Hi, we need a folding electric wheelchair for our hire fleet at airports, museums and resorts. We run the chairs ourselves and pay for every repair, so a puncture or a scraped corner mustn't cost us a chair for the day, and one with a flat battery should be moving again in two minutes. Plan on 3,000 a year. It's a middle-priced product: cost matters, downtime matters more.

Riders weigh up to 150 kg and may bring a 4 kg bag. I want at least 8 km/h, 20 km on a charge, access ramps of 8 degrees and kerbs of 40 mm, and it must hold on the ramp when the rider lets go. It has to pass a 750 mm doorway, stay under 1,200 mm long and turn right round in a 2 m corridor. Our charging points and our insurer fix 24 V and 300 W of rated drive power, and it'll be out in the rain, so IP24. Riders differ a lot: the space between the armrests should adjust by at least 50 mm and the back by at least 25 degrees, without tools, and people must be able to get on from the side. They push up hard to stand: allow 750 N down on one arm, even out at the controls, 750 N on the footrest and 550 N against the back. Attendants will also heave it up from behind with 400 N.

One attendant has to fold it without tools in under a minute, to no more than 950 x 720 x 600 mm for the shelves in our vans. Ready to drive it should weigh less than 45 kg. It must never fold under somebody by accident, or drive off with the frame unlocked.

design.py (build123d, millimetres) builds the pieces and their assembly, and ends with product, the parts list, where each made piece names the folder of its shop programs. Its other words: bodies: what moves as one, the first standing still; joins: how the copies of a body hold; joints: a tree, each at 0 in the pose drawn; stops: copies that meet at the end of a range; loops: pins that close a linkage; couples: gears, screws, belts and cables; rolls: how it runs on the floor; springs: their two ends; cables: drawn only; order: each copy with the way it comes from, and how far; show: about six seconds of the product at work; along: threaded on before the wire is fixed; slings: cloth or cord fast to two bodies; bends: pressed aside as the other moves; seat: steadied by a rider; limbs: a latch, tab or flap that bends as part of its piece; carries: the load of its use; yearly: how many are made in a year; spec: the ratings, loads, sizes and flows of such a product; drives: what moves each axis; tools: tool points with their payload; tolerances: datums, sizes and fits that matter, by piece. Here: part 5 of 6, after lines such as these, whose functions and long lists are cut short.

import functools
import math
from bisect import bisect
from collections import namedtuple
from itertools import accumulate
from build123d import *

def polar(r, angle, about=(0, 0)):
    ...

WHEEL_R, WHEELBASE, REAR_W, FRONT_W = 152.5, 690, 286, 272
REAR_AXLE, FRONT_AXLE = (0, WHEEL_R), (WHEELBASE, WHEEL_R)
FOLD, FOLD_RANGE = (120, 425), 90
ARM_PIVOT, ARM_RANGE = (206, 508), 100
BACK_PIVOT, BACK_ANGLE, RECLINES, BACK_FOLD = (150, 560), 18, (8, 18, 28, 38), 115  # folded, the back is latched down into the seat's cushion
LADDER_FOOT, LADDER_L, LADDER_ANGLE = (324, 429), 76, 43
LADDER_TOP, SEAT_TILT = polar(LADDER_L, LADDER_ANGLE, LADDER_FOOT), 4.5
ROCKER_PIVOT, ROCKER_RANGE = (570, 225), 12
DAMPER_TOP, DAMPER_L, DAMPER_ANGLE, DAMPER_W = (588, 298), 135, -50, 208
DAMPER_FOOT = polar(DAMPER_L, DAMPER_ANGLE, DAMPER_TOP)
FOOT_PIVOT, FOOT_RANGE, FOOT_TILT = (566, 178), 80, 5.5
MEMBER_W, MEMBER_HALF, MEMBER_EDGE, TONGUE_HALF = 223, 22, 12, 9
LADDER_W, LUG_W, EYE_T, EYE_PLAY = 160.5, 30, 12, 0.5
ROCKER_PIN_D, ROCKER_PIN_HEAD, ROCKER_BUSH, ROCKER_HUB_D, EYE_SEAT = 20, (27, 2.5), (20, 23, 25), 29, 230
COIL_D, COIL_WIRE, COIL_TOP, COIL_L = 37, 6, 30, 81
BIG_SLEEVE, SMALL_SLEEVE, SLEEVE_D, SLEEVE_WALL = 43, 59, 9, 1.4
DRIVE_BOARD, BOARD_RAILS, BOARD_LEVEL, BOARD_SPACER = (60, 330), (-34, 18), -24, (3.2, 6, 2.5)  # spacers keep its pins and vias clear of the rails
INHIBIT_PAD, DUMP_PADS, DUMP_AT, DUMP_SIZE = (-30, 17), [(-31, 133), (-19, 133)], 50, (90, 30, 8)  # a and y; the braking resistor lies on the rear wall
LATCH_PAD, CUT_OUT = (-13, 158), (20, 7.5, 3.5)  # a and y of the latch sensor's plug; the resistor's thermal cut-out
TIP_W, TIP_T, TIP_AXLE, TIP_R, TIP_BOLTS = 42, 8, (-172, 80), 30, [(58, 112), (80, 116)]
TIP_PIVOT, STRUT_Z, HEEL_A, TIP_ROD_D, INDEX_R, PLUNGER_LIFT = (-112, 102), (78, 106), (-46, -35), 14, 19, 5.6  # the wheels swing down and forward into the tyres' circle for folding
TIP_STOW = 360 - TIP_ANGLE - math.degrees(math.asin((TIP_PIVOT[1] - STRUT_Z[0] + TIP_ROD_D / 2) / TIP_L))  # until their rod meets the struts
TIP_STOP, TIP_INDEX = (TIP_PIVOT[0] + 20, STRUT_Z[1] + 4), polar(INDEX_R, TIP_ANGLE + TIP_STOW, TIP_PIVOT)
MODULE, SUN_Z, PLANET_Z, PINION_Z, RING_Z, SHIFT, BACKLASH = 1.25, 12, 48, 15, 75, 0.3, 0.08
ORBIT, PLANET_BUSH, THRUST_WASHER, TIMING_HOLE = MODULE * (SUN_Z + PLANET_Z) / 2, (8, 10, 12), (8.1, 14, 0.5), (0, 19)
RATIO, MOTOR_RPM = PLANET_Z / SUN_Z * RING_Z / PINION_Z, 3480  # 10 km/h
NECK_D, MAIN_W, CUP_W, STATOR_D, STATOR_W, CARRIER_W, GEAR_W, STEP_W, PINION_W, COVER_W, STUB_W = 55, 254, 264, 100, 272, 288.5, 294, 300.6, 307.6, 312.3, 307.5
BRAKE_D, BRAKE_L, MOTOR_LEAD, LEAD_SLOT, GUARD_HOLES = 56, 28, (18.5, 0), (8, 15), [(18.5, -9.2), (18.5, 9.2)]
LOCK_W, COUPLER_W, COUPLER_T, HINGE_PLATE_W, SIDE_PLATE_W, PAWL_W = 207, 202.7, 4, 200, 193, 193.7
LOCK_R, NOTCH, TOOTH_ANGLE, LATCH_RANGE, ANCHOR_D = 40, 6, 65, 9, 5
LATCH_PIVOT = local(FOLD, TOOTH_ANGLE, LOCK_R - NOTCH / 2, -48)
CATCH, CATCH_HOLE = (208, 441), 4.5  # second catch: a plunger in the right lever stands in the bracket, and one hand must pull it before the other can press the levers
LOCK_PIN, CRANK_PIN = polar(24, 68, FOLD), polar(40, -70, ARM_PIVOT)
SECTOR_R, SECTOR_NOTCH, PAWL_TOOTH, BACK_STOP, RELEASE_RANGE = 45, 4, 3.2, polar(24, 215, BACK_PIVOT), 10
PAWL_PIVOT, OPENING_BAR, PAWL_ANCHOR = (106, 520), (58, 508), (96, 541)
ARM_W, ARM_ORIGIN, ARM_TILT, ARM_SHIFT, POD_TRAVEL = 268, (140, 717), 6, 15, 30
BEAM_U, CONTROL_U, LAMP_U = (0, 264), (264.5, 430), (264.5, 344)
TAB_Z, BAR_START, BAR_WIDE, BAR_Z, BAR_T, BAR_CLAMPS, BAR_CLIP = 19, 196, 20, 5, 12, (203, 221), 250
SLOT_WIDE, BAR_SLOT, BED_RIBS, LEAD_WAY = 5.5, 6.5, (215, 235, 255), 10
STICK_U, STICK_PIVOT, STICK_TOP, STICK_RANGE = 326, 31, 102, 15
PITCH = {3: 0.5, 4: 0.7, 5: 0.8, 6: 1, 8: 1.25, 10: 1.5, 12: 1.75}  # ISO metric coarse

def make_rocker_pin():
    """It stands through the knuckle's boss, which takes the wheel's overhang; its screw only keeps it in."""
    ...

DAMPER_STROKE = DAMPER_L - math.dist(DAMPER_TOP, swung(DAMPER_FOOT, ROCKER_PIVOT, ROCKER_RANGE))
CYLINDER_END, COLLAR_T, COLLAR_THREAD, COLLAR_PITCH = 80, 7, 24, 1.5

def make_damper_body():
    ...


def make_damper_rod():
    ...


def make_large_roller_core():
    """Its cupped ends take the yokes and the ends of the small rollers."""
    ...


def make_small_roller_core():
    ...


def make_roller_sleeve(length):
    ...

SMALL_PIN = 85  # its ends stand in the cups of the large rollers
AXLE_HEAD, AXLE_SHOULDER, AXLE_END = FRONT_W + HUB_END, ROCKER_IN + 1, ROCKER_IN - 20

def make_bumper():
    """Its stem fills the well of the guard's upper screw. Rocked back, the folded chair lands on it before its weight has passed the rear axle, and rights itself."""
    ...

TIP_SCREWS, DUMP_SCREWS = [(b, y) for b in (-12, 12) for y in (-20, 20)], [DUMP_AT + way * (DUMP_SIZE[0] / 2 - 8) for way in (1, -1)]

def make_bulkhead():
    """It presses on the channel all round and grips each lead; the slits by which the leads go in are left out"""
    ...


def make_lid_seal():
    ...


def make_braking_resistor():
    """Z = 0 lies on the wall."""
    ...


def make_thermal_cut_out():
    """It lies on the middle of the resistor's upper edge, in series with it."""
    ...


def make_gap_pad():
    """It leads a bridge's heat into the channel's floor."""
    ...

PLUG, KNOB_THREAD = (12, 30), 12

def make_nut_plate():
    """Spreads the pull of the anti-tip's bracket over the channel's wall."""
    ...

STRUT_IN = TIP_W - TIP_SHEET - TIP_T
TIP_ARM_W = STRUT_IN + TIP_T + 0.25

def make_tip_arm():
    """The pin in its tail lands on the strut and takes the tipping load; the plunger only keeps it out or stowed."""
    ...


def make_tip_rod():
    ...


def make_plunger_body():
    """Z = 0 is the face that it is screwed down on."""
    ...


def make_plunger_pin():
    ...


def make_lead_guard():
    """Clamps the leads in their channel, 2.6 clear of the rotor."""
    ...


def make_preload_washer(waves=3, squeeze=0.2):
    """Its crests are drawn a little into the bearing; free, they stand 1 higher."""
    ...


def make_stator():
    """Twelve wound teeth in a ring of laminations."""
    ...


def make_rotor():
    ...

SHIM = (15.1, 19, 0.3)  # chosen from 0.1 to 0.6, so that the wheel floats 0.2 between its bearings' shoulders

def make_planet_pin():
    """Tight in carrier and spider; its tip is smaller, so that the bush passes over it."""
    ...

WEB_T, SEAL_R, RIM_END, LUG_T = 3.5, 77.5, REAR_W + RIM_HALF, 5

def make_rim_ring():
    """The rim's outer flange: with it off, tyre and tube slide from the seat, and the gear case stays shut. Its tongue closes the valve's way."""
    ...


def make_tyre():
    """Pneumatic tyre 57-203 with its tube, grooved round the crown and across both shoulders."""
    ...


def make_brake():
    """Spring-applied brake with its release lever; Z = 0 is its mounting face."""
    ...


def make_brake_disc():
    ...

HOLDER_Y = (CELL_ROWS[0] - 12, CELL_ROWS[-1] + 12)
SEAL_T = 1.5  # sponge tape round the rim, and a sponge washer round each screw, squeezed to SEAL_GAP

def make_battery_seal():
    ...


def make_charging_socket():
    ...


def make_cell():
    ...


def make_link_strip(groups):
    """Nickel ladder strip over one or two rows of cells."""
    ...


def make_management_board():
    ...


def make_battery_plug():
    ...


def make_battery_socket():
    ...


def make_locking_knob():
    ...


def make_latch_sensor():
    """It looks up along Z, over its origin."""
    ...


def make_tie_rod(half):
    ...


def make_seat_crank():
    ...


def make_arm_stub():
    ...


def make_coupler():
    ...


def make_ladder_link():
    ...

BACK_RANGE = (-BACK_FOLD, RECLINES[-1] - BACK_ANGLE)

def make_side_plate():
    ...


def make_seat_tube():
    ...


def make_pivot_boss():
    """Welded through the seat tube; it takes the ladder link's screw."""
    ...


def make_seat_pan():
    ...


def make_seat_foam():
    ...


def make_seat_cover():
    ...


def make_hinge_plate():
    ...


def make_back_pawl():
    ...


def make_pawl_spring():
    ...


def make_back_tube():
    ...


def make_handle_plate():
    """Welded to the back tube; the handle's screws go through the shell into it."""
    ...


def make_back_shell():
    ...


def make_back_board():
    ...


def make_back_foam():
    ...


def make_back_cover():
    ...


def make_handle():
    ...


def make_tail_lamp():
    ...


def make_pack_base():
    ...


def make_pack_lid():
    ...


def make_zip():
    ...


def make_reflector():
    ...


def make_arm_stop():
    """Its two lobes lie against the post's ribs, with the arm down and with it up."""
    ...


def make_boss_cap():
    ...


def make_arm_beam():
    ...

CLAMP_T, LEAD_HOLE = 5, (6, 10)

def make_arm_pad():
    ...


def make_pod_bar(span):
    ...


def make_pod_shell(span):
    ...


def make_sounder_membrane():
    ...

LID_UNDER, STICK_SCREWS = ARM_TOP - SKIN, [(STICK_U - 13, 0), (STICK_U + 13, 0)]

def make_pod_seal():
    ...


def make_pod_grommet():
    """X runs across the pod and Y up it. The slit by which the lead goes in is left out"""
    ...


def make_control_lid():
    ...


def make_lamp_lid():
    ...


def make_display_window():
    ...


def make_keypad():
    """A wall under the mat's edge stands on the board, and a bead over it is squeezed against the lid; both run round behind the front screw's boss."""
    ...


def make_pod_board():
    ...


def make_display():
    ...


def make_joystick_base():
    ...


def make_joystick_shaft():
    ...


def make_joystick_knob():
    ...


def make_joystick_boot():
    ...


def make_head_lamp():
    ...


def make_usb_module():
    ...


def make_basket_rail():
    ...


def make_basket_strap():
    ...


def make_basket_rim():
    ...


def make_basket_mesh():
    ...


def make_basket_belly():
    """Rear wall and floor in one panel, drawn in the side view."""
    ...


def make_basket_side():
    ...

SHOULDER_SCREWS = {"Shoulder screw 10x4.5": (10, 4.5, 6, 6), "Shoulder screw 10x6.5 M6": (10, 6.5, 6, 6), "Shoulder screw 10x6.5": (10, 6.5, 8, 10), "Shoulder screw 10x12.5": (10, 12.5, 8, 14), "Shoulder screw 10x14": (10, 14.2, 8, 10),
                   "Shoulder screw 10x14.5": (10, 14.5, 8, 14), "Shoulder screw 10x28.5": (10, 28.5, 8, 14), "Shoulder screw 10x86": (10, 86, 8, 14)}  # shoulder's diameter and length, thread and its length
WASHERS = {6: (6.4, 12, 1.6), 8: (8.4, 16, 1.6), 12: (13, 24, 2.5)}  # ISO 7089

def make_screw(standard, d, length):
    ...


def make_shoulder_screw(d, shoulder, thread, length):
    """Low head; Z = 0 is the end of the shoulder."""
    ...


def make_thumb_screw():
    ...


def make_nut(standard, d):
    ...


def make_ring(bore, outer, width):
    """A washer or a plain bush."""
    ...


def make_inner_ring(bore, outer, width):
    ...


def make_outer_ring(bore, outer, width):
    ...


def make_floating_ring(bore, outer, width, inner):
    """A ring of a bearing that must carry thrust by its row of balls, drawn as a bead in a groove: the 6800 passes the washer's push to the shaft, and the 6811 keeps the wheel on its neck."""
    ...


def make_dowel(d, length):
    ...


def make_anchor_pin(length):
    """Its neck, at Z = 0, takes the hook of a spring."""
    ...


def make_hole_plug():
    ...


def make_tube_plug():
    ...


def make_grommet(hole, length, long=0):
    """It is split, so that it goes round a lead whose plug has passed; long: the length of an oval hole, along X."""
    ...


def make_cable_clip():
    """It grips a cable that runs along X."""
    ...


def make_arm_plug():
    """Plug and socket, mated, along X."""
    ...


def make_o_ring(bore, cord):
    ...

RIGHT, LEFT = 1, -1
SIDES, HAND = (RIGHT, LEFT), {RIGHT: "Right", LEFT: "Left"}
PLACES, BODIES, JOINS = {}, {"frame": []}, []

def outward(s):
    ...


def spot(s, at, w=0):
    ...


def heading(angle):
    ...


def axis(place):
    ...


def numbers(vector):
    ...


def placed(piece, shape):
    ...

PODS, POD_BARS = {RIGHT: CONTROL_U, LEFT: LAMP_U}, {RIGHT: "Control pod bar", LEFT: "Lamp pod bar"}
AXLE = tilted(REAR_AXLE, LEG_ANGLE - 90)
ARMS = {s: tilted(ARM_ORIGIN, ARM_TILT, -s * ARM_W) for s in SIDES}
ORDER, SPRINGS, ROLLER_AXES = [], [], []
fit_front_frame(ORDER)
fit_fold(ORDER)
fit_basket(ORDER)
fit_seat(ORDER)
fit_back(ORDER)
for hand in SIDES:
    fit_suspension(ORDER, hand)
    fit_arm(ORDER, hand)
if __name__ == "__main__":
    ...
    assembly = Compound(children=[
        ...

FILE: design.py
        *placed("Seat crank", make_seat_crank()),  # Seat crank
        *placed("Arm stub", make_arm_stub()),  # Arm stub
        *placed("Coupler", make_coupler()),  # Coupler
        *placed("Ladder link", make_ladder_link()),  # Ladder link
        *placed("Side plate", make_side_plate()),  # Side plate
        *placed("Seat tube", make_seat_tube()),  # Seat tube
        *placed("Pivot boss", make_pivot_boss()),  # Pivot boss
        *placed("Handle plate", make_handle_plate()),  # Handle plate
        *placed("Nut plate", make_nut_plate()),  # Nut plate
        *placed("Seat pan", make_seat_pan()),  # Seat pan
        *placed("Seat foam", make_seat_foam()),  # Seat foam
        *placed("Seat cover", make_seat_cover()),  # Seat cover
        *placed("Hinge plate", make_hinge_plate()),  # Hinge plate
        *placed("Back pawl", make_back_pawl()),  # Back pawl
        *placed("Pawl spring", make_pawl_spring()),  # Pawl spring
        *placed("Back tube", make_back_tube()),  # Back tube
        *placed("Back shell", make_back_shell()),  # Back shell
        *placed("Back board", make_back_board()),  # Back board
        *placed("Back foam", make_back_foam()),  # Back foam
        *placed("Back cover", make_back_cover()),  # Back cover
        *placed("Handle", make_handle()),  # Handle
        *placed("Pack base", make_pack_base()),  # Pack base
        *placed("Pack lid", make_pack_lid()),  # Pack lid
        *placed("Reflector", make_reflector()),  # Reflector
        *placed("Arm stop", make_arm_stop()),  # Arm stop
        *placed("Boss cap", make_boss_cap()),  # Boss cap
        *placed("Arm beam", make_arm_beam()),  # Arm beam
        *placed("Arm pad", make_arm_pad()),  # Arm pad
        *placed("Control lid", make_control_lid()),  # Control lid
        *placed("Lamp lid", make_lamp_lid()),  # Lamp lid
        *placed("Display window", make_display_window()),  # Display window
        *placed("Keypad", make_keypad()),  # Keypad
        *placed("Pod board", make_pod_board()),  # Pod board

        *placed("Joystick knob", make_joystick_knob()),  # Joystick knob
        *placed("Joystick boot", make_joystick_boot()),  # Joystick boot
        *placed("Basket rail", make_basket_rail()),  # Basket rail
        *placed("Basket strap", make_basket_strap()),  # Basket strap
        *placed("Basket rim", make_basket_rim()),  # Basket rim
        *placed("Basket mesh", make_basket_mesh()),  # Basket mesh
        *placed("Basket belly", make_basket_belly()),  # Basket belly
        *placed("Basket side", make_basket_side()),  # Basket side
        *placed("Large roller sleeve", make_roller_sleeve(BIG_SLEEVE)),  # Large roller sleeve
        *placed("Small roller sleeve", make_roller_sleeve(SMALL_SLEEVE)),  # Small roller sleeve
        *placed("Latch rod", make_tie_rod(LOCK_W)),  # Latch rod
        *placed("Opening bar", make_tie_rod(PAWL_W)),  # Opening bar
        *placed("Control pod shell", make_pod_shell(CONTROL_U)),  # Control pod shell
        *placed("Lamp pod shell", make_pod_shell(LAMP_U)),  # Lamp pod shell
        *placed("Control pod bar", make_pod_bar(CONTROL_U)),  # Control pod bar
        *placed("Lamp pod bar", make_pod_bar(LAMP_U)),  # Lamp pod bar
        *placed("Large roller core", make_large_roller_core()),  # Large roller core
        *placed("Small roller core", make_small_roller_core()),  # Small roller core
        *placed("Rocker pin", make_rocker_pin()),  # Rocker pin
        *placed("Tip arm", make_tip_arm()),  # Tip arm
        *placed("Tip rod", make_tip_rod()),  # Tip rod
        *placed("Rim ring", make_rim_ring()),  # Rim ring
        *placed("Lead guard", make_lead_guard()),  # Lead guard
        *placed("Bulkhead", make_bulkhead()),  # Bulkhead
        *placed("Lid seal", make_lid_seal()),  # Lid seal
        *placed("Planet pin", make_planet_pin()),  # Planet pin
        *placed("Pod grommet", make_pod_grommet()),  # Pod grommet
        *placed("Plunger body", make_plunger_body()),  # Plunger body
        *placed("Plunger pin", make_plunger_pin()),  # Plunger pin
        *placed("Braking resistor", make_braking_resistor()),  # Braking resistor
        *placed("Gap pad", make_gap_pad()),  # Gap pad
        *placed("Board spacer", make_ring(*BOARD_SPACER)),  # Board spacer
        *placed("Latch sensor", make_latch_sensor()),  # Latch sensor
        *placed("Thermal cut-out", make_thermal_cut_out()),  # Thermal cut-out
        *placed("Pod seal", make_pod_seal()),  # Pod seal
        *placed("Sounder membrane", make_sounder_membrane()),  # Sounder membrane
        *placed("Preload washer", make_preload_washer()),  # Preload washer
        *placed("Cable clip", make_cable_clip()),  # Cable clip
        *placed("Arm plug", make_arm_plug()),  # Arm plug
        *placed("Damper body", make_damper_body()),  # Damper body
        *placed("Damper rod", make_damper_rod()),  # Damper rod
        *placed("Stator", make_stator()),  # Stator
        *placed("Rotor", make_rotor()),  # Rotor
        *placed("Tyre", make_tyre()),  # Tyre
        *placed("Brake", make_brake()),  # Brake
        *placed("Brake disc", make_brake_disc()),  # Brake disc
        *placed("Cell", make_cell()),  # Cell
        *placed("Link strip", make_link_strip(2)),  # Link strip
        *placed("End strip", make_link_strip(1)),  # End strip
        *placed("Management board", make_management_board()),  # Management board
        *placed("Battery plug", make_battery_plug()),  # Battery plug
        *placed("Battery socket", make_battery_socket()),  # Battery socket
        *placed("Locking knob", make_locking_knob()),  # Locking knob
        *placed("Tail lamp", make_tail_lamp()),  # Tail lamp
        *placed("Zip", make_zip()),  # Zip
        *placed("Display", make_display()),  # Display
        *placed("Joystick base", make_joystick_base()),  # Joystick base
        *placed("Joystick shaft", make_joystick_shaft()),  # Joystick shaft
        *placed("Head lamp", make_head_lamp()),  # Head lamp
        *placed("USB module", make_usb_module()),  # USB module
        *placed("Sealing washer", make_ring(3.5, 6.2, SEAL_T)),  # Sealing washer
        *placed("Thumb screw", make_thumb_screw()),  # Thumb screw
        *placed("Bumper", make_bumper()),  # Bumper
        *placed("Hole plug", make_hole_plug()),  # Hole plug
        *placed("Tube plug", make_tube_plug()),  # Tube plug
        *placed("Grommet", make_grommet(LEAD_WAY, 5.6)),  # Grommet
        *placed("Oval grommet", make_grommet(LEAD_SLOT[0], 5.6, LEAD_SLOT[1])),  # Oval grommet
        *placed("Small grommet", make_grommet(LEAD_HOLE[0], CLAMP_T, LEAD_HOLE[1])),  # Small grommet
        *placed("Stop pin", make_dowel(8, 12)),  # Stop pin
        *placed("Tip stop pin", make_dowel(8, 12)),  # Tip stop pin
        *placed("Thrust washer", make_ring(*THRUST_WASHER)),  # Thrust washer
        *placed("Shim", make_ring(*SHIM)),  # Shim
        *placed("Washer M6", make_ring(*WASHERS[6])),  # Washer M6
        *placed("Washer M8", make_ring(*WASHERS[8])),  # Washer M8
        *placed("Washer M12", make_ring(*WASHERS[12])),  # Washer M12
        *placed("Wave washer M10", make_ring(10.5, 20, 0.5)),  # Wave washer M10
        *placed("Pod clamp screw", make_screw("ISO7380", 6, 16)),  # Pod clamp screw
        *placed("Battery seal", make_battery_seal()),  # Battery seal
        *placed("Charging socket", make_charging_socket()),  # Charging socket
        *placed("Large washer M6", make_ring(6.4, 25, 1.6)),  # Large washer M6
        *placed("O-ring", make_o_ring(2 * SEAL_R - 1.5, 1.5)),  # O-ring
        *placed("Anchor pin", make_anchor_pin(20)),  # Anchor pin
        *placed("Hook pin", make_anchor_pin(12)),  # Hook pin
        *placed("Bush 16x18x15", make_ring(16, 18, 15)),  # Bush 16x18x15
        *placed("Bush 20x23x25", make_ring(*ROCKER_BUSH)),  # Bush 20x23x25
        *placed("Bush 8x10x12", make_ring(*PLANET_BUSH)),  # Bush 8x10x12
        *placed("Bush 22x25x15", make_ring(22, 25, 15)),  # Bush 22x25x15
        *placed("Bearing 6002 inner", make_inner_ring(15, 32, 9)),  # Bearing 6002 inner
        *placed("Bearing 6002 outer", make_outer_ring(15, 32, 9)),  # Bearing 6002 outer
        *placed("Bearing 6800 inner", make_floating_ring(10, 19, 5, inner=True)),  # Bearing 6800 inner
        *placed("Bearing 6800 outer", make_floating_ring(10, 19, 5, inner=False)),  # Bearing 6800 outer
        *placed("Bearing 6811 inner", make_floating_ring(55, 72, 9, inner=True)),  # Bearing 6811 inner
        *placed("Bearing 6811 outer", make_floating_ring(55, 72, 9, inner=False)),  # Bearing 6811 outer
        *placed("Bearing 6900 inner", make_inner_ring(10, 22, 6)),  # Bearing 6900 inner
        *placed("Bearing 6900 outer", make_outer_ring(10, 22, 6)),  # Bearing 6900 outer
        *placed("Bearing 6902 inner", make_inner_ring(15, 28, 7)),  # Bearing 6902 inner
        *placed("Bearing 6902 outer", make_outer_ring(15, 28, 7)),  # Bearing 6902 outer
        *placed("Button screw M3x12", make_screw("ISO7380", 3, 12)),  # Button screw M3x12
        *placed("Button screw M3x6", make_screw("ISO7380", 3, 6)),  # Button screw M3x6
        *placed("Button screw M3x8", make_screw("ISO7380", 3, 8)),  # Button screw M3x8
        *placed("Button screw M4x10", make_screw("ISO7380", 4, 10)),  # Button screw M4x10
        *placed("Button screw M4x12", make_screw("ISO7380", 4, 12)),  # Button screw M4x12
        *placed("Button screw M5x12", make_screw("ISO7380", 5, 12)),  # Button screw M5x12
        *placed("Button screw M5x8", make_screw("ISO7380", 5, 8)),  # Button screw M5x8
        *placed("Button screw M6x12", make_screw("ISO7380", 6, 12)),  # Button screw M6x12
        *placed("Button screw M6x16", make_screw("ISO7380", 6, 16)),  # Button screw M6x16
        *placed("Button screw M8x20", make_screw("ISO7380", 8, 20)),  # Button screw M8x20
        *placed("Button screw M8x25", make_screw("ISO7380", 8, 25)),  # Button screw M8x25
        *placed("Button screw M8x35", make_screw("ISO7380", 8, 35)),  # Button screw M8x35
        *placed("Dowel 4x14", make_dowel(4, 14)),  # Dowel 4x14
        *placed("Dowel 6x60", make_dowel(6, 60)),  # Dowel 6x60
        *placed("Dowel 6x85", make_dowel(6, SMALL_PIN)),  # Dowel 6x85
        *placed("Lock nut M12", make_nut("ISO10511", 12)),  # Lock nut M12
        *placed("Lock nut M4", make_nut("ISO10511", 4)),  # Lock nut M4
        *placed("Lock nut M8", make_nut("ISO10511", 8)),  # Lock nut M8
        *placed("Nut M6", make_nut("ISO4032", 6)),  # Nut M6
        *placed("Screw M3x8", make_screw("ISO4762", 3, 8)),  # Screw M3x8
        *placed("Screw M4x12", make_screw("ISO4762", 4, 12)),  # Screw M4x12
        *placed("Screw M4x14", make_screw("ISO4762", 4, 14)),  # Screw M4x14
        *placed("Screw M4x35", make_screw("ISO4762", 4, 35)),  # Screw M4x35
        *placed("Screw M5x16", make_screw("ISO4762", 5, 16)),  # Screw M5x16
        *placed("Screw M6x16", make_screw("ISO4762", 6, 16)),  # Screw M6x16
        *placed("Screw M6x20", make_screw("ISO4762", 6, 20)),  # Screw M6x20
        *placed("Screw M8x25", make_screw("ISO4762", 8, 25)),  # Screw M8x25
        *placed("Screw M8x50", make_screw("ISO4762", 8, 50)),  # Screw M8x50
        *placed("Shoulder screw 10x12.5", make_shoulder_screw(*SHOULDER_SCREWS["Shoulder screw 10x12.5"])),  # Shoulder screw 10x12.5
        *placed("Shoulder screw 10x14", make_shoulder_screw(*SHOULDER_SCREWS["Shoulder screw 10x14"])),  # Shoulder screw 10x14
        *placed("Shoulder screw 10x4.5", make_shoulder_screw(*SHOULDER_SCREWS["Shoulder screw 10x4.5"])),  # Shoulder screw 10x4.5
        *placed("Shoulder screw 10x6.5", make_shoulder_screw(*SHOULDER_SCREWS["Shoulder screw 10x6.5"])),  # Shoulder screw 10x6.5
        *placed("Shoulder screw 10x6.5 M6", make_shoulder_screw(*SHOULDER_SCREWS["Shoulder screw 10x6.5 M6"])),  # Shoulder screw 10x6.5 M6
        *placed("Shoulder screw 10x14.5", make_shoulder_screw(*SHOULDER_SCREWS["Shoulder screw 10x14.5"])),  # Shoulder screw 10x14.5
        *placed("Shoulder screw 10x28.5", make_shoulder_screw(*SHOULDER_SCREWS["Shoulder screw 10x28.5"])),  # Shoulder screw 10x28.5
        *placed("Shoulder screw 10x86", make_shoulder_screw(*SHOULDER_SCREWS["Shoulder screw 10x86"])),  # Shoulder screw 10x86
        *placed("Tapping screw 2.2x6.5", make_screw("TAPPING", 2.2, 6.5)),  # Tapping screw 2.2x6.5
        *placed("Tapping screw 2.9x13", make_screw("TAPPING", 2.9, 13)),  # Tapping screw 2.9x13
        *placed("Tapping screw 2.9x9.5", make_screw("TAPPING", 2.9, 9.5)),  # Tapping screw 2.9x9.5
        *placed("Tapping screw 3.5x13", make_screw("TAPPING", 3.5, 13)),  # Tapping screw 3.5x13
        *placed("Tapping screw 3.5x16", make_screw("TAPPING", 3.5, 16)),  # Tapping screw 3.5x16
        *placed("Tapping screw 3.5x9.5", make_screw("TAPPING", 3.5, 9.5)),  # Tapping screw 3.5x9.5
        *placed("Tapping screw 4.2x13", make_screw("TAPPING", 4.2, 13)),  # Tapping screw 4.2x13
        *placed("Tapping screw 4.2x16", make_screw("TAPPING", 4.2, 16)),  # Tapping screw 4.2x16
        *placed("Thin nut M8", make_nut("ISO4035", 8)),  # Thin nut M8
        *placed("Thin nut M8x1", make_nut("ISO4035", 8)),  # Thin nut M8x1
    ])


# ================================================================ product
MINT, GRAPHITE, BLACK = "#5fb8a5 paint", "#3b3c3f paint", "black paint"
DARK_PLASTIC, BLACK_PLASTIC, CLOTH_GREY, PACK_GREY = "#3b3c3f plastic", "#232426 plastic", "#424245 fabric", "#353436 fabric"
MADE = {
    "Right outer member": ("aluminium A380", MINT), "Left outer member": ("aluminium A380", MINT), "Right inner member": ("aluminium A380", MINT),
    "Left inner member": ("aluminium A380", MINT), "Right bracket": ("aluminium A380", GRAPHITE), "Left bracket": ("aluminium A380", GRAPHITE),
    "Right knuckle": ("aluminium A380", GRAPHITE), "Left knuckle": ("aluminium A380", GRAPHITE), "Right rocker": ("aluminium A380", GRAPHITE),
    "Left rocker": ("aluminium A380", GRAPHITE), "Right leg": ("aluminium A380", GRAPHITE), "Left leg": ("aluminium A380", GRAPHITE),
    "Right arm post": ("aluminium A380", GRAPHITE), "Left arm post": ("aluminium A380", GRAPHITE), "Right front fender": ("PP", BLACK_PLASTIC),
    "Left front fender": ("PP", BLACK_PLASTIC), "Right rear fender": ("PP", DARK_PLASTIC), "Left rear fender": ("PP", DARK_PLASTIC),
    "Right post cover": ("ASA", DARK_PLASTIC), "Left post cover": ("ASA", DARK_PLASTIC), "Seat beam": ("aluminium 6063-T6", GRAPHITE),
    "Foot beam": ("aluminium 6063-T6", GRAPHITE), "Axle channel": ("aluminium 6063-T6", GRAPHITE), "Footplate": ("aluminium A380", GRAPHITE),
    "Foot lug": ("aluminium 6061-T6", GRAPHITE), "Preload collar": ("aluminium 6061-T6", "black anodised aluminium"), "Clamp bar": ("structural steel S355", "zinc steel"),
    "Coil spring": ("spring steel", "#d8261c paint"), "Large roller": ("rubber NR", "black rubber"), "Small roller": ("rubber NR", "black rubber"),
    "Yoke": ("aluminium A380", GRAPHITE), "Omni hub": ("aluminium A380", GRAPHITE), "Omni cap": ("ASA", DARK_PLASTIC), "Front axle": ("bolt steel 23MnB4", "zinc steel"),
    "Hub spacer": ("aluminium 6061-T6", "aluminium"), "Leg cover": ("aluminium 5052-H32", GRAPHITE), "Leg guard": ("PP", DARK_PLASTIC),
    "Battery bay": ("PA6-GF30", BLACK_PLASTIC), "Tip bracket": ("structural steel S355", GRAPHITE), "Tip strut": ("aluminium 6061-T6", GRAPHITE),
    "Tip wheel": ("TPU", BLACK_PLASTIC), "Motor housing": ("aluminium A380", "aluminium"), "Rotor shaft": ("alloy steel 42CrMo4", "steel"),
    "Planet carrier": ("aluminium A380", "aluminium"), "Planet": ("sintered steel", "steel"), "Ring gear": ("sintered steel", "steel"),
    "Stub spider": ("aluminium A380", "aluminium"), "Hub shell": ("aluminium A380", BLACK), "Hub cover": ("aluminium A380", BLACK), "Rear cap": ("ASA", DARK_PLASTIC),
    "Drive board": ("FR4", "green plastic"), "Battery front": ("PC-ABS V0", BLACK_PLASTIC), "Battery rear": ("PC-ABS V0", BLACK_PLASTIC),
    "Cell holder": ("PC-ABS V0", BLACK_PLASTIC), "Lock plate": ("wear steel 450 HB", BLACK), "Fold sleeve": ("stainless steel 304", "steel"),
    "Fold lever": ("wear steel 450 HB", BLACK), "Seat crank": ("structural steel S355", BLACK), "Arm stub": ("alloy steel 42CrMo4", BLACK),
    "Coupler": ("structural steel S355", BLACK), "Ladder link": ("aluminium A380", GRAPHITE), "Side plate": ("wear steel 450 HB", GRAPHITE),
    "Seat tube": ("structural steel S355", GRAPHITE), "Pivot boss": ("structural steel S355", GRAPHITE), "Handle plate": ("structural steel S355", GRAPHITE),
    "Nut plate": ("structural steel S355", "zinc steel"), "Seat pan": ("plywood", BLACK), "Seat foam": ("foam", "#d9d2b8 foam"), "Seat cover": ("fabric", CLOTH_GREY),
    "Hinge plate": ("structural steel S355", GRAPHITE), "Back pawl": ("wear steel 450 HB", GRAPHITE), "Pawl spring": ("spring steel", "blackened steel"),
    "Back tube": ("structural steel S355", GRAPHITE), "Back shell": ("ASA", DARK_PLASTIC), "Back board": ("plywood", "plywood"), "Back foam": ("foam", "#d9d2b8 foam"),
    "Back cover": ("fabric", CLOTH_GREY), "Handle": ("PA6-GF30", DARK_PLASTIC), "Pack base": ("fabric", PACK_GREY), "Pack lid": ("fabric", PACK_GREY),
    "Reflector": ("acrylic", "#dcef4a plastic"), "Arm stop": ("sintered steel", "steel"), "Boss cap": ("ASA", DARK_PLASTIC), "Arm beam": ("aluminium A380", GRAPHITE),
    "Arm pad": ("TPU", DARK_PLASTIC), "Control lid": ("PC-ABS", DARK_PLASTIC), "Lamp lid": ("PC-ABS", DARK_PLASTIC), "Display window": ("acrylic", "clear"),
    "Keypad": ("silicone", "grey rubber"), "Pod board": ("FR4", "green plastic"), "Joystick knob": ("TPU", DARK_PLASTIC), "Joystick boot": ("rubber EPDM", "black rubber"),
    "Basket rail": ("structural steel S355", GRAPHITE), "Basket strap": ("structural steel S355", GRAPHITE), "Basket rim": ("fabric", "#7a5639 fabric"),
    "Basket mesh": ("fabric", "#cfcfcf fabric"), "Basket belly": ("fabric", PACK_GREY), "Basket side": ("fabric", PACK_GREY),
    "Large roller sleeve": ("brass C260", "brass"), "Small roller sleeve": ("brass C260", "brass"), "Latch rod": ("aluminium 6061-T6", BLACK),
    "Opening bar": ("aluminium 6061-T6", GRAPHITE), "Control pod shell": ("PA6-GF30", DARK_PLASTIC), "Lamp pod shell": ("PA6-GF30", DARK_PLASTIC),
    "Control pod bar": ("aluminium 7075-T6", "aluminium"), "Lamp pod bar": ("aluminium 6061-T6", "aluminium"), "Large roller core": ("PA6-GF30", BLACK_PLASTIC), "Small roller core": ("PA6-GF30", BLACK_PLASTIC),
    "Rocker pin": ("steel C45", "zinc steel"), "Tip arm": ("structural steel S355", GRAPHITE), "Tip rod": ("aluminium 6061-T6", GRAPHITE), "Rim ring": ("aluminium A380", BLACK),
    "Lead guard": ("PC", BLACK_PLASTIC), "Bulkhead": ("rubber EPDM", "black rubber"), "Lid seal": ("foam", "black rubber"),
    "Planet pin": ("bearing steel 100Cr6", "steel"), "Pod grommet": ("rubber EPDM", "black rubber"),
}


def thread(d, start, end, male=True, at=(0, 0), pitch=None):
    return {"male": male, "d": d, "pitch": pitch or PITCH[d], "from": [*at, start], "to": [*at, end]}


def bought(name, material, finish, grams=None, **more):
    return {"bought": name, "material": material, "finish": finish} | ({"grams": grams} if grams else {}) | more


MOTOR, BRAKE = "frameless brushless motor 24 V 150 W 3500 rpm, 1.9 N m at 33 A peak, with Hall sensors and winding thermistor", "spring-applied brake 24 V 10 W 2 N m, IP54, with hand release and release microswitch"
DAMPER, JOYSTICK, PLUNGER = "oil damper 135 mm eye to eye", "two-axis Hall joystick 3.3 V with two opposed outputs an axis, sprung to centre", "sprung index plunger M6x8 with 4 mm pin, stainless"
PIECES = {name: {"folder": name.lower().replace(" ", "_"), "material": material, "finish": finish} for name, (material, finish) in MADE.items()} | {
    "Stator": bought(MOTOR, "steel", "copper", 520), "Rotor": bought(MOTOR, "steel", "steel", 170),
    "Brake": bought(BRAKE, "steel", "zinc steel", 330, threads=[]), "Brake disc": bought(BRAKE, "steel", "dark grey plastic", 20),
    "Damper body": bought(DAMPER, "aluminium", BLACK, 110, threads=[thread(COLLAR_THREAD, COIL_TOP - 10, COIL_TOP + 12, pitch=COLLAR_PITCH)]), "Damper rod": bought(DAMPER, "steel", "blackened steel", 60),
    "Tyre": bought("pneumatic tyre 57-203 with tube and bent Schrader valve", "rubber", "#2e2f31 rubber", 620),
    "Cell": bought("lithium-ion cell 18650 3.6 V 3350 mAh", "steel", "#3d6fb0 plastic", 47),
    "Link strip": bought("nickel-plated ladder strip 0.2, two rows", "steel", "nickel"), "End strip": bought("nickel-plated strip 8 x 0.2", "steel", "nickel"),
    "Management board": bought("battery management board 7S 40 A with protection, thermistor and 40 A fuse", "FR4", "green plastic", 60),
    "Battery plug": bought("blade battery plug 45 A with signal blade, keyed, potted", "PA6", BLACK_PLASTIC, 12), "Battery socket": bought("blade battery socket 45 A with signal blade and screw ears, keyed, potted", "PA6", BLACK_PLASTIC, 14),
    "Locking knob": bought("index plunger M6 with 4 mm pin", "steel", BLACK_PLASTIC, 16, threads=[thread(6, 0, -KNOB_THREAD)]),
    "Battery seal": bought("self-adhesive EPDM sponge tape 2.5 x 1.5", "foam", "black rubber"), "Pod seal": bought("self-adhesive EPDM sponge tape 2.5 x 1.5", "foam", "black rubber"),
    "Sealing washer": bought("EPDM sponge washer 3.5x6.2x1.5", "foam", "black rubber"),
    "Charging socket": bought("sealed three-pole M8 charging socket, 29.4 V 2 A, with inhibit contact and cap", "PA6", BLACK_PLASTIC, 5, threads=[thread(8, 0, -8, pitch=1)]),
    "Tail lamp": bought("LED tail lamp strip 24 V 1 W", "PC", "#e8e4e4 plastic", 12), "Head lamp": bought("LED panel lamp 16 mm 24 V 1 W with touch switch", "PC", "#f2f2f2 plastic", 8),
    "USB module": bought("USB-A and USB-C charger socket 24 V 15 W", "ABS", BLACK_PLASTIC, 15), "Display": bought("OLED display 0.96 inch 3.3 V", "glass", "black plastic", 4),
    "Joystick base": bought(JOYSTICK, "PA6", BLACK_PLASTIC, 35, threads=[thread(3, LID_UNDER, LID_UNDER - 8, False, (u - STICK_U, y)) for u, y in STICK_SCREWS]),
    "Joystick shaft": bought(JOYSTICK, "steel", "steel", 15),
    "Zip": bought("coil zip no. 8", "fabric", "#d4d4d6 fabric", 25),
    "Thumb screw": bought("knurled thumb screw M5x16", "steel", "blackened steel", threads=[thread(5, 0, -16)]),
    "Bumper": bought("push-in rubber bumper 18x18 for a 7.5 mm hole", "rubber", "black rubber"),
    "Hole plug": bought("ribbed hole plug 14.5 mm", "PA6", "#5fb8a5 plastic"), "Tube plug": bought("ribbed tube plug 20x1.5", "HDPE", BLACK_PLASTIC),
    "Grommet": bought("split sleeve grommet for a 10 mm hole", "rubber", "black rubber"), "Small grommet": bought("split sleeve grommet for a 6 x 10 slot", "rubber", "black rubber"),
    "Oval grommet": bought("split sleeve grommet for an 8 x 15 slot", "rubber", "black rubber"),
    "Latch sensor": bought("flat inductive proximity switch 26x8x7, 10 to 30 V, NPN, normally closed, 2.5 mm range, IP67", "PBT-GF30", BLACK_PLASTIC, 4),
    "Thermal cut-out": bought("bimetal thermal cut-out, opens at 110 C, 16 A at 36 V DC, insulated", "PBT-GF30", BLACK_PLASTIC, 4),
    "Sounder membrane": bought("self-adhesive ePTFE acoustic membrane 34 x 22, IP67", "fabric", "black fabric"),
    "Preload washer": bought("wave washer for a 19 mm bearing, 15.6x18.6x0.25, 2.2 high when free, 25 N at 1.2", "spring steel", "blackened steel", flexible=True),
    "Cable clip": bought("fir-tree cable clip 4.5 mm for a 4 mm hole", "PA6", BLACK_PLASTIC), "Arm plug": bought("sealed in-line plug and socket, five poles, 2 A, keyed, with fir-tree mount", "PA6", BLACK_PLASTIC, 6),
    "Plunger body": bought(PLUNGER, "stainless steel", "steel", 8, threads=[thread(6, 0, -TIP_T)]), "Plunger pin": bought(PLUNGER, "stainless steel", BLACK_PLASTIC, 6),
    "Braking resistor": bought("flat aluminium-cased resistor 2.2 ohm 100 W, 500 W for 5 s", "aluminium", "aluminium", 55, threads=[thread(4, 0, DUMP_SIZE[2], False, (0, y - DUMP_AT)) for y in DUMP_SCREWS]),
    "Board spacer": bought("round spacer 3.2x6x2.5", "brass", "brass"), "Gap pad": bought("self-adhesive thermal gap pad 3 W/mK, 14 x 64 x 5.5", "silicone", "grey rubber", 13),
    "Pod clamp screw": {"bought": "ISO7380 M6x16", "finish": "blackened steel"},
    "Large washer M6": bought("mudguard washer 6.4x25x1.6", "steel", "zinc steel"), "O-ring": {"bought": "ORING 153.5x1.5"},
    "Anchor pin": bought("grooved spring anchor pin DIN 1469 5x20", "steel", "zinc steel"), "Hook pin": bought("grooved spring anchor pin DIN 1469 5x12", "steel", "zinc steel"),
    "Stop pin": bought("grooved pin ISO 8740 8x12", "steel", "zinc steel"), "Tip stop pin": bought("grooved pin ISO 8740 8x12", "steel", "zinc steel"),
    "Thrust washer": bought("hardened shim washer DIN 988 8x14x0.5", "steel", "steel"), "Shim": bought("shim washer 15x19x0.3", "steel", "steel"),
    "Bush 8x10x12": bought("sintered bronze bush 8x10x12", "bronze", "bronze"), "Bush 20x23x25": bought("PTFE-lined plain bush 20x23x25", "bronze", "bronze"),
    "Wave washer M10": {"bought": "DIN137 M10"},
    "Bush 16x18x15": bought("PTFE-lined plain bush 16x18x15", "bronze", "bronze"), "Bush 22x25x15": bought("PTFE-lined plain bush 22x25x15", "bronze", "bronze"),
    "Bearing 6811 outer": bought("ball bearing 6811-2RS 55x72x9", "steel", "steel", 55), "Bearing 6811 inner": bought("ball bearing 6811-2RS 55x72x9", "steel", "steel", 28)}
PIECES |= {name: bought(f"low-head shoulder screw {d}x{shoulder} M{size}x{length}, 12.9, with locking patch", "steel", "blackened steel", threads=[thread(size, 0, -length)]) for name, (d, shoulder, size, length) in SHOULDER_SCREWS.items()}
# Machine screws without a lock nut go in with medium threadlocker
STANDARDS = {"Screw": "ISO4762", "Button screw": "ISO7380", "Tapping screw": "TAPPING", "Lock nut": "ISO10511", "Thin nut": "ISO4035", "Nut": "ISO4032", "Washer": "ISO7089", "Dowel": "ISO2338", "Bearing": "BEARING"}
PIECES |= {name: {"bought": f"{standard} {name.removeprefix(kind).split()[0]}"} | ({"finish": "blackened steel"} if "crew" in kind else {})
           for name in PLACES if name not in PIECES for kind, standard in STANDARDS.items() if name.startswith(kind)}
PIECES["Front axle"]["threads"] = [thread(12, AXLE_END, AXLE_SHOULDER)]
PIECES["Preload collar"]["threads"] = [thread(COLLAR_THREAD, 0, COLLAR_T, False, pitch=COLLAR_PITCH)]


def hinge(name, on, moves, at, travel=None, way=outward(RIGHT), **more):
    return {"name": name, "type": "hinge", "on": on, "moves": moves, "at": numbers(at), "axis": numbers(way)} | ({"range": list(travel)} if travel else {}) | more


def slide(name, on, moves, at, way, travel, **more):
    return hinge(name, on, moves, at, travel, way, **more) | {"type": "slide"}


def pin(a, b, at):
    return {"between": [a, b], "at": numbers(at), "axis": numbers(outward(RIGHT))}


def stop(joint, at, a, b):
    return {"joint": joint, "at": at, "between": [a, b]}


ROLLING = outward(LEFT)
JOINTS = [hinge("fold latch", "frame", "fold levers", spot(RIGHT, LATCH_PIVOT, LOCK_W), (-LATCH_RANGE, 0), after={"fold catch": PLUNGER_LIFT}),
          slide("fold catch", "fold levers", "fold catch", spot(RIGHT, CATCH, LOCK_W), outward(LEFT), (0, PLUNGER_LIFT)),
          slide("tip lock", "legs", "tip lock", spot(RIGHT, TIP_INDEX, STRUT_IN), outward(LEFT), (0, PLUNGER_LIFT)),
          hinge("anti-tip", "legs", "anti-tip", spot(RIGHT, TIP_PIVOT, TIP_ARM_W), (0, TIP_STOW), after={"tip lock": PLUNGER_LIFT}, holds_by=["Plunger pin-2", "Tip arm-1"]),
          hinge("fold", "frame", "legs", spot(RIGHT, FOLD, MEMBER_W), (0, FOLD_RANGE), after={"fold catch": PLUNGER_LIFT, "fold latch": -LATCH_RANGE, "anti-tip": TIP_STOW}, holds_by=["Fold lever-1", "Lock plate-1"]),
          hinge("seat", "Right crank", "seat", spot(RIGHT, BACK_PIVOT, SIDE_PLATE_W)),
          hinge("recline", "seat", "back", spot(RIGHT, BACK_PIVOT, HINGE_PLATE_W), BACK_RANGE, after={"opening bar": RELEASE_RANGE}, holds_by=["Back pawl-1", "Side plate-1"]),
          hinge("opening bar", "back", "opening bar", spot(RIGHT, PAWL_PIVOT, PAWL_W), (0, RELEASE_RANGE)),
          hinge("footplate", "frame", "footplate", spot(RIGHT, FOOT_PIVOT, LUG_W), (0, FOOT_RANGE), holds_by=["Wave washer M10-1", "Foot lug-1"]),
          hinge("joystick", "Right pod", "joystick", (ARMS[RIGHT] * Pos(STICK_U, 0, STICK_PIVOT)).position, (-STICK_RANGE, STICK_RANGE), axis(ARMS[RIGHT]), holds_by="hand") | {"type": "ball", "flexes": "Joystick boot-1"}]  # the stick swings in its unit's gimbal, and the boot bends with it
JOINTS += [hinge(roller, wheel, roller, place.position, way=axis(place)) for wheel, roller, place in ROLLER_AXES]
STOPS = [stop("fold latch", -LATCH_RANGE, "Fold lever-1", "Anchor pin-1"), stop("fold latch", 0, "Fold lever-1", "Anchor pin-1"), stop("fold", 0, "Right leg-1", "Right bracket-1"), stop("fold", FOLD_RANGE, "Right leg-1", "Right bracket-1"),
         *[stop("recline", at, "Stop pin-1", "Side plate-1") for at in BACK_RANGE], *[stop("opening bar", at, "Back pawl-1", "Anchor pin-3") for at in (0, RELEASE_RANGE)],
         *[stop("footplate", at, "Foot lug-1", "Foot beam-1") for at in (0, FOOT_RANGE)], *[stop(lock, at, f"Plunger pin-{k}", f"Plunger body-{k}") for k, lock in enumerate(("fold catch", "tip lock"), 1) for at in (0, PLUNGER_LIFT)],
         stop("anti-tip", 0, "Tip stop pin-1", "Tip strut-1"), stop("anti-tip", TIP_STOW, "Tip rod-1", "Tip strut-1")]
LOOPS, COUPLES, DRIVES = [pin("seat", "Left crank", spot(LEFT, BACK_PIVOT, SIDE_PLATE_W))], [], []
for k, hand in enumerate(SIDES, 1):
    its = lambda name: f"{HAND[hand]} {name}"
    JOINTS += [hinge(its("crank"), "frame", its("crank"), spot(hand, ARM_PIVOT, MEMBER_W)),
               hinge(its("coupler"), "legs", its("coupler"), spot(hand, LOCK_PIN, COUPLER_W)),
               hinge(its("ladder link"), "frame", its("ladder link"), spot(hand, LADDER_FOOT, LADDER_W)),
               hinge(its("arm"), its("crank"), its("arm"), spot(hand, ARM_PIVOT, ARM_W), (0, ARM_RANGE), holds_by="hand"),
               slide(its("arm width"), its("arm"), its("arm beam"), ARMS[hand].position, outward(hand), (-ARM_SHIFT, ARM_SHIFT), holds_by=[f"Clamp bar-{k}", f"Arm beam-{k}"]),
               slide(its("pod"), its("arm beam"), its("pod"), (ARMS[hand] * Pos(BAR_CLAMPS[0], 0, BAR_Z)).position, Plane(ARMS[hand]).x_dir, (0, POD_TRAVEL), holds_by=[f"{POD_BARS[hand]}-1", f"Arm beam-{k}"]),
               hinge(its("rocker"), "frame", its("rocker"), spot(hand, ROCKER_PIVOT, MEMBER_W), (0, ROCKER_RANGE), holds_by="load"),
               hinge(its("damper"), "frame", its("damper"), spot(hand, DAMPER_TOP, DAMPER_W)),
               slide(its("damper rod"), its("damper"), its("damper rod"), spot(hand, polar(CYLINDER_END, DAMPER_ANGLE, DAMPER_TOP), DAMPER_W), heading(DAMPER_ANGLE), (-DAMPER_STROKE, 0)),
               hinge(its("omni wheel"), its("rocker"), its("omni wheel"), spot(hand, FRONT_AXLE, FRONT_W), way=ROLLING),
               hinge(its("tip wheel"), "anti-tip", its("tip wheel"), spot(hand, TIP_AXLE, TIP_ARM_W + EYE_T), way=ROLLING),
               hinge(its("rear wheel"), "legs", its("rear wheel"), spot(hand, REAR_AXLE, REAR_W), way=ROLLING),
               hinge(its("rotor"), "legs", its("rotor"), spot(hand, REAR_AXLE, STATOR_W), way=ROLLING),
               *[hinge(its(f"planet {n + 1}"), "legs", its(f"planet {n + 1}"), (PLACES["Planet"][3 * k - 3 + n] * Pos(0, 0, STEP_W)).position, way=ROLLING) for n in range(3)]]
    LOOPS += [pin(its("coupler"), its("crank"), spot(hand, CRANK_PIN, COUPLER_W)), pin(its("ladder link"), "seat", spot(hand, LADDER_TOP, LADDER_W)), pin(its("damper rod"), its("rocker"), spot(hand, DAMPER_FOOT, DAMPER_W))]
    STOPS += [*[stop(its("arm"), at, its("arm post-1"), f"Arm stop-{k}") for at in (0, ARM_RANGE)], *[stop(its("rocker"), at, f"Damper rod-{k}", f"Damper body-{k}") for at in (0, ROCKER_RANGE)],
              *[stop(its("arm width"), at, f"Arm beam-{k}", f"Thumb screw-{2 * k}") for at in (-ARM_SHIFT, ARM_SHIFT)],
              stop(its("pod"), 0, f"Arm beam-{k}", f"Pod clamp screw-{2 * k - 1}"), stop(its("pod"), POD_TRAVEL, f"Arm beam-{k}", f"Pod clamp screw-{2 * k}")]
    COUPLES += [*[{"follows": its(f"planet {n}"), "drive": its("rear wheel"), "ratio": RING_Z / PINION_Z, "between": [f"Planet-{3 * k - 3 + n}", f"Ring gear-{k}"]} for n in (1, 2, 3)],
                {"follows": its("rotor"), "drive": its("planet 1"), "ratio": -PLANET_Z / SUN_Z, "between": [f"Rotor shaft-{k}", f"Planet-{3 * k - 2}"]}]
    DRIVES.append({"joint": its("rear wheel"), "by": [f"Stator-{k}", f"Rotor-{k}"], "rated": 7.8, "peak": 36, "speed": round(6 * MOTOR_RPM / RATIO), "brake": True})

def cable(d, colour, *runs):
    """runs: a body and the points that the cable passes on it."""
    points = [(body, Vector(p)) for body, run in runs for p in run]
    ways = [(points[min(k + 1, len(points) - 1)][1] - p).normalized() + (p - points[max(k - 1, 0)][1]).normalized() if 0 < k < len(points) - 1 else points[max(k, 1)][1] - points[max(k, 1) - 1][1]
            for k, (_, p) in enumerate(points)]
    return {"d": d, "finish": f"{colour} rubber", "through": [[body, numbers(p), numbers(way.normalized())] for (body, p), way in zip(points, ways)]}


def within(place, *points):
    return [(place * Pos(*p)).position for p in points]


def in_channel(s, *points):
    """Points (a, b, w) in the axle channel and the leg."""
    return within(AXLE, *((a, -s * w, b) for a, b, w in points))


def beside(s, *points):
    return [spot(s, (x, z), w) for x, z, w in points]


# Supply rails
#   battery, 24 V (21 to 29.4 V), 40 A fuse: 7S6P cells > management board > plug and socket > screw terminals on the drive board, on 4 mm2 wire with a loop for lifting the bay
#   charging, 29.4 V 2 A: socket in the battery's lid > management board, which watches each group of cells by a sense lead
#   standby 3.3 V, 0.1 mA: for the on/off latch only
#   switched 24 V, 2.5 A, 3 A fuse: a high-side switch that the latch holds through a transistor of its own; it feeds the relay's coil, the brakes' switch, and pods and tail lamp through a fuse each
#   bridges' 24 V, 36 A at most: from the battery through a 40 A relay, with a precharge resistor; the controller sums both shunts and holds the battery's current to 36 A,
#     so that each motor has its 33 A up to 55 % duty, and 18 A at full speed
#   12 V, 5 V and 3.3 V, 0.1 A in all: made from the switched rail on the drive board for gate drivers, latch sensor, Hall sensors and logic
#   3.3 V, 0.05 A: made on the pod board for the joystick, keys and display
# Stopping
#   the pod's power key toggles the latch in hardware, and a watchdog chip clears it if the controller is silent for 0.1 s; off, it opens the relay, the brakes' switch and the switched rail, whatever the controller does
# Loads and inputs
#   each motor: a bridge of six MOSFETs, 8 A rated, 33 A peak, by three 2.5 mm2 wires on screw terminals; a 1 milliohm shunt and its amplifier feed a comparator that breaks the bridge's timer
#   each motor's Hall sensors and winding thermistor: a six-core lead; this and a thermistor at the bridge roll the current back toward 8 A; on a climb the controller stops the chair and drops the brakes before a wheel's torque falls below 20 N m
#   each brake, 0.4 A: between the common high-side switch and its own fuse and low-side switch, which is read back; without current it holds; two more cores of its lead go to the release microswitch, which inhibits driving
#   braking resistor, 14 A: a comparator with a 0.1 % reference and a gate driver, fed from the bridges' rail, switch it in at 31.5 V and out at 30.6 V, when a full battery takes no more; the controller then
#     slows to 2 km/h, which gives under 100 W; a thermal cut-out on the resistor lies in its feed, and the controller reads the switch back and turns the chair off if it conducts under 30 V
#   latch sensor: 12 V, minus and its output, by a three-core lead up the left leg; with the fold's levers off their rest, or the lead broken, the controller cuts the drives and drops the brakes
#   charger inhibit: the charger's plug joins its socket's third pole to minus, by the signal blade and a wire to the drive board
#   control pod: 24 V, CAN and the power key's line, by the right bus cable; lamp pod: 24 V, 0.8 A for USB socket and head lamp, by the left one; each parts at a plug behind the leg's cover
#   tail lamp: a 0.5 A fuse and a low-side switch on the drive board, by a two-core lead through the back and the handle
# Slack
#   bus cables, tail lead and the latch sensor's lead cross the fold on its axis, and the tail lead the back's hinge on its axis
#   bracket's clip to post: a free loop of 128 for a span of 90 at most; bracket's clip to the back's hinge: 150 for 125; in each arm, waves of 35 more than the straight way, for the pod's 30
PADS, BMS_TOP = BOARD_LEVEL + 1.6, HOLDER_Y[1] + 1.6
DUMP_END, CUT_OUT_END, CUT_OUT_B = DUMP_AT + DUMP_SIZE[0] / 2, DUMP_AT + CUT_OUT[0] / 2, (DUMP_SIZE[1] + CUT_OUT[2]) / 2
CABLES = []
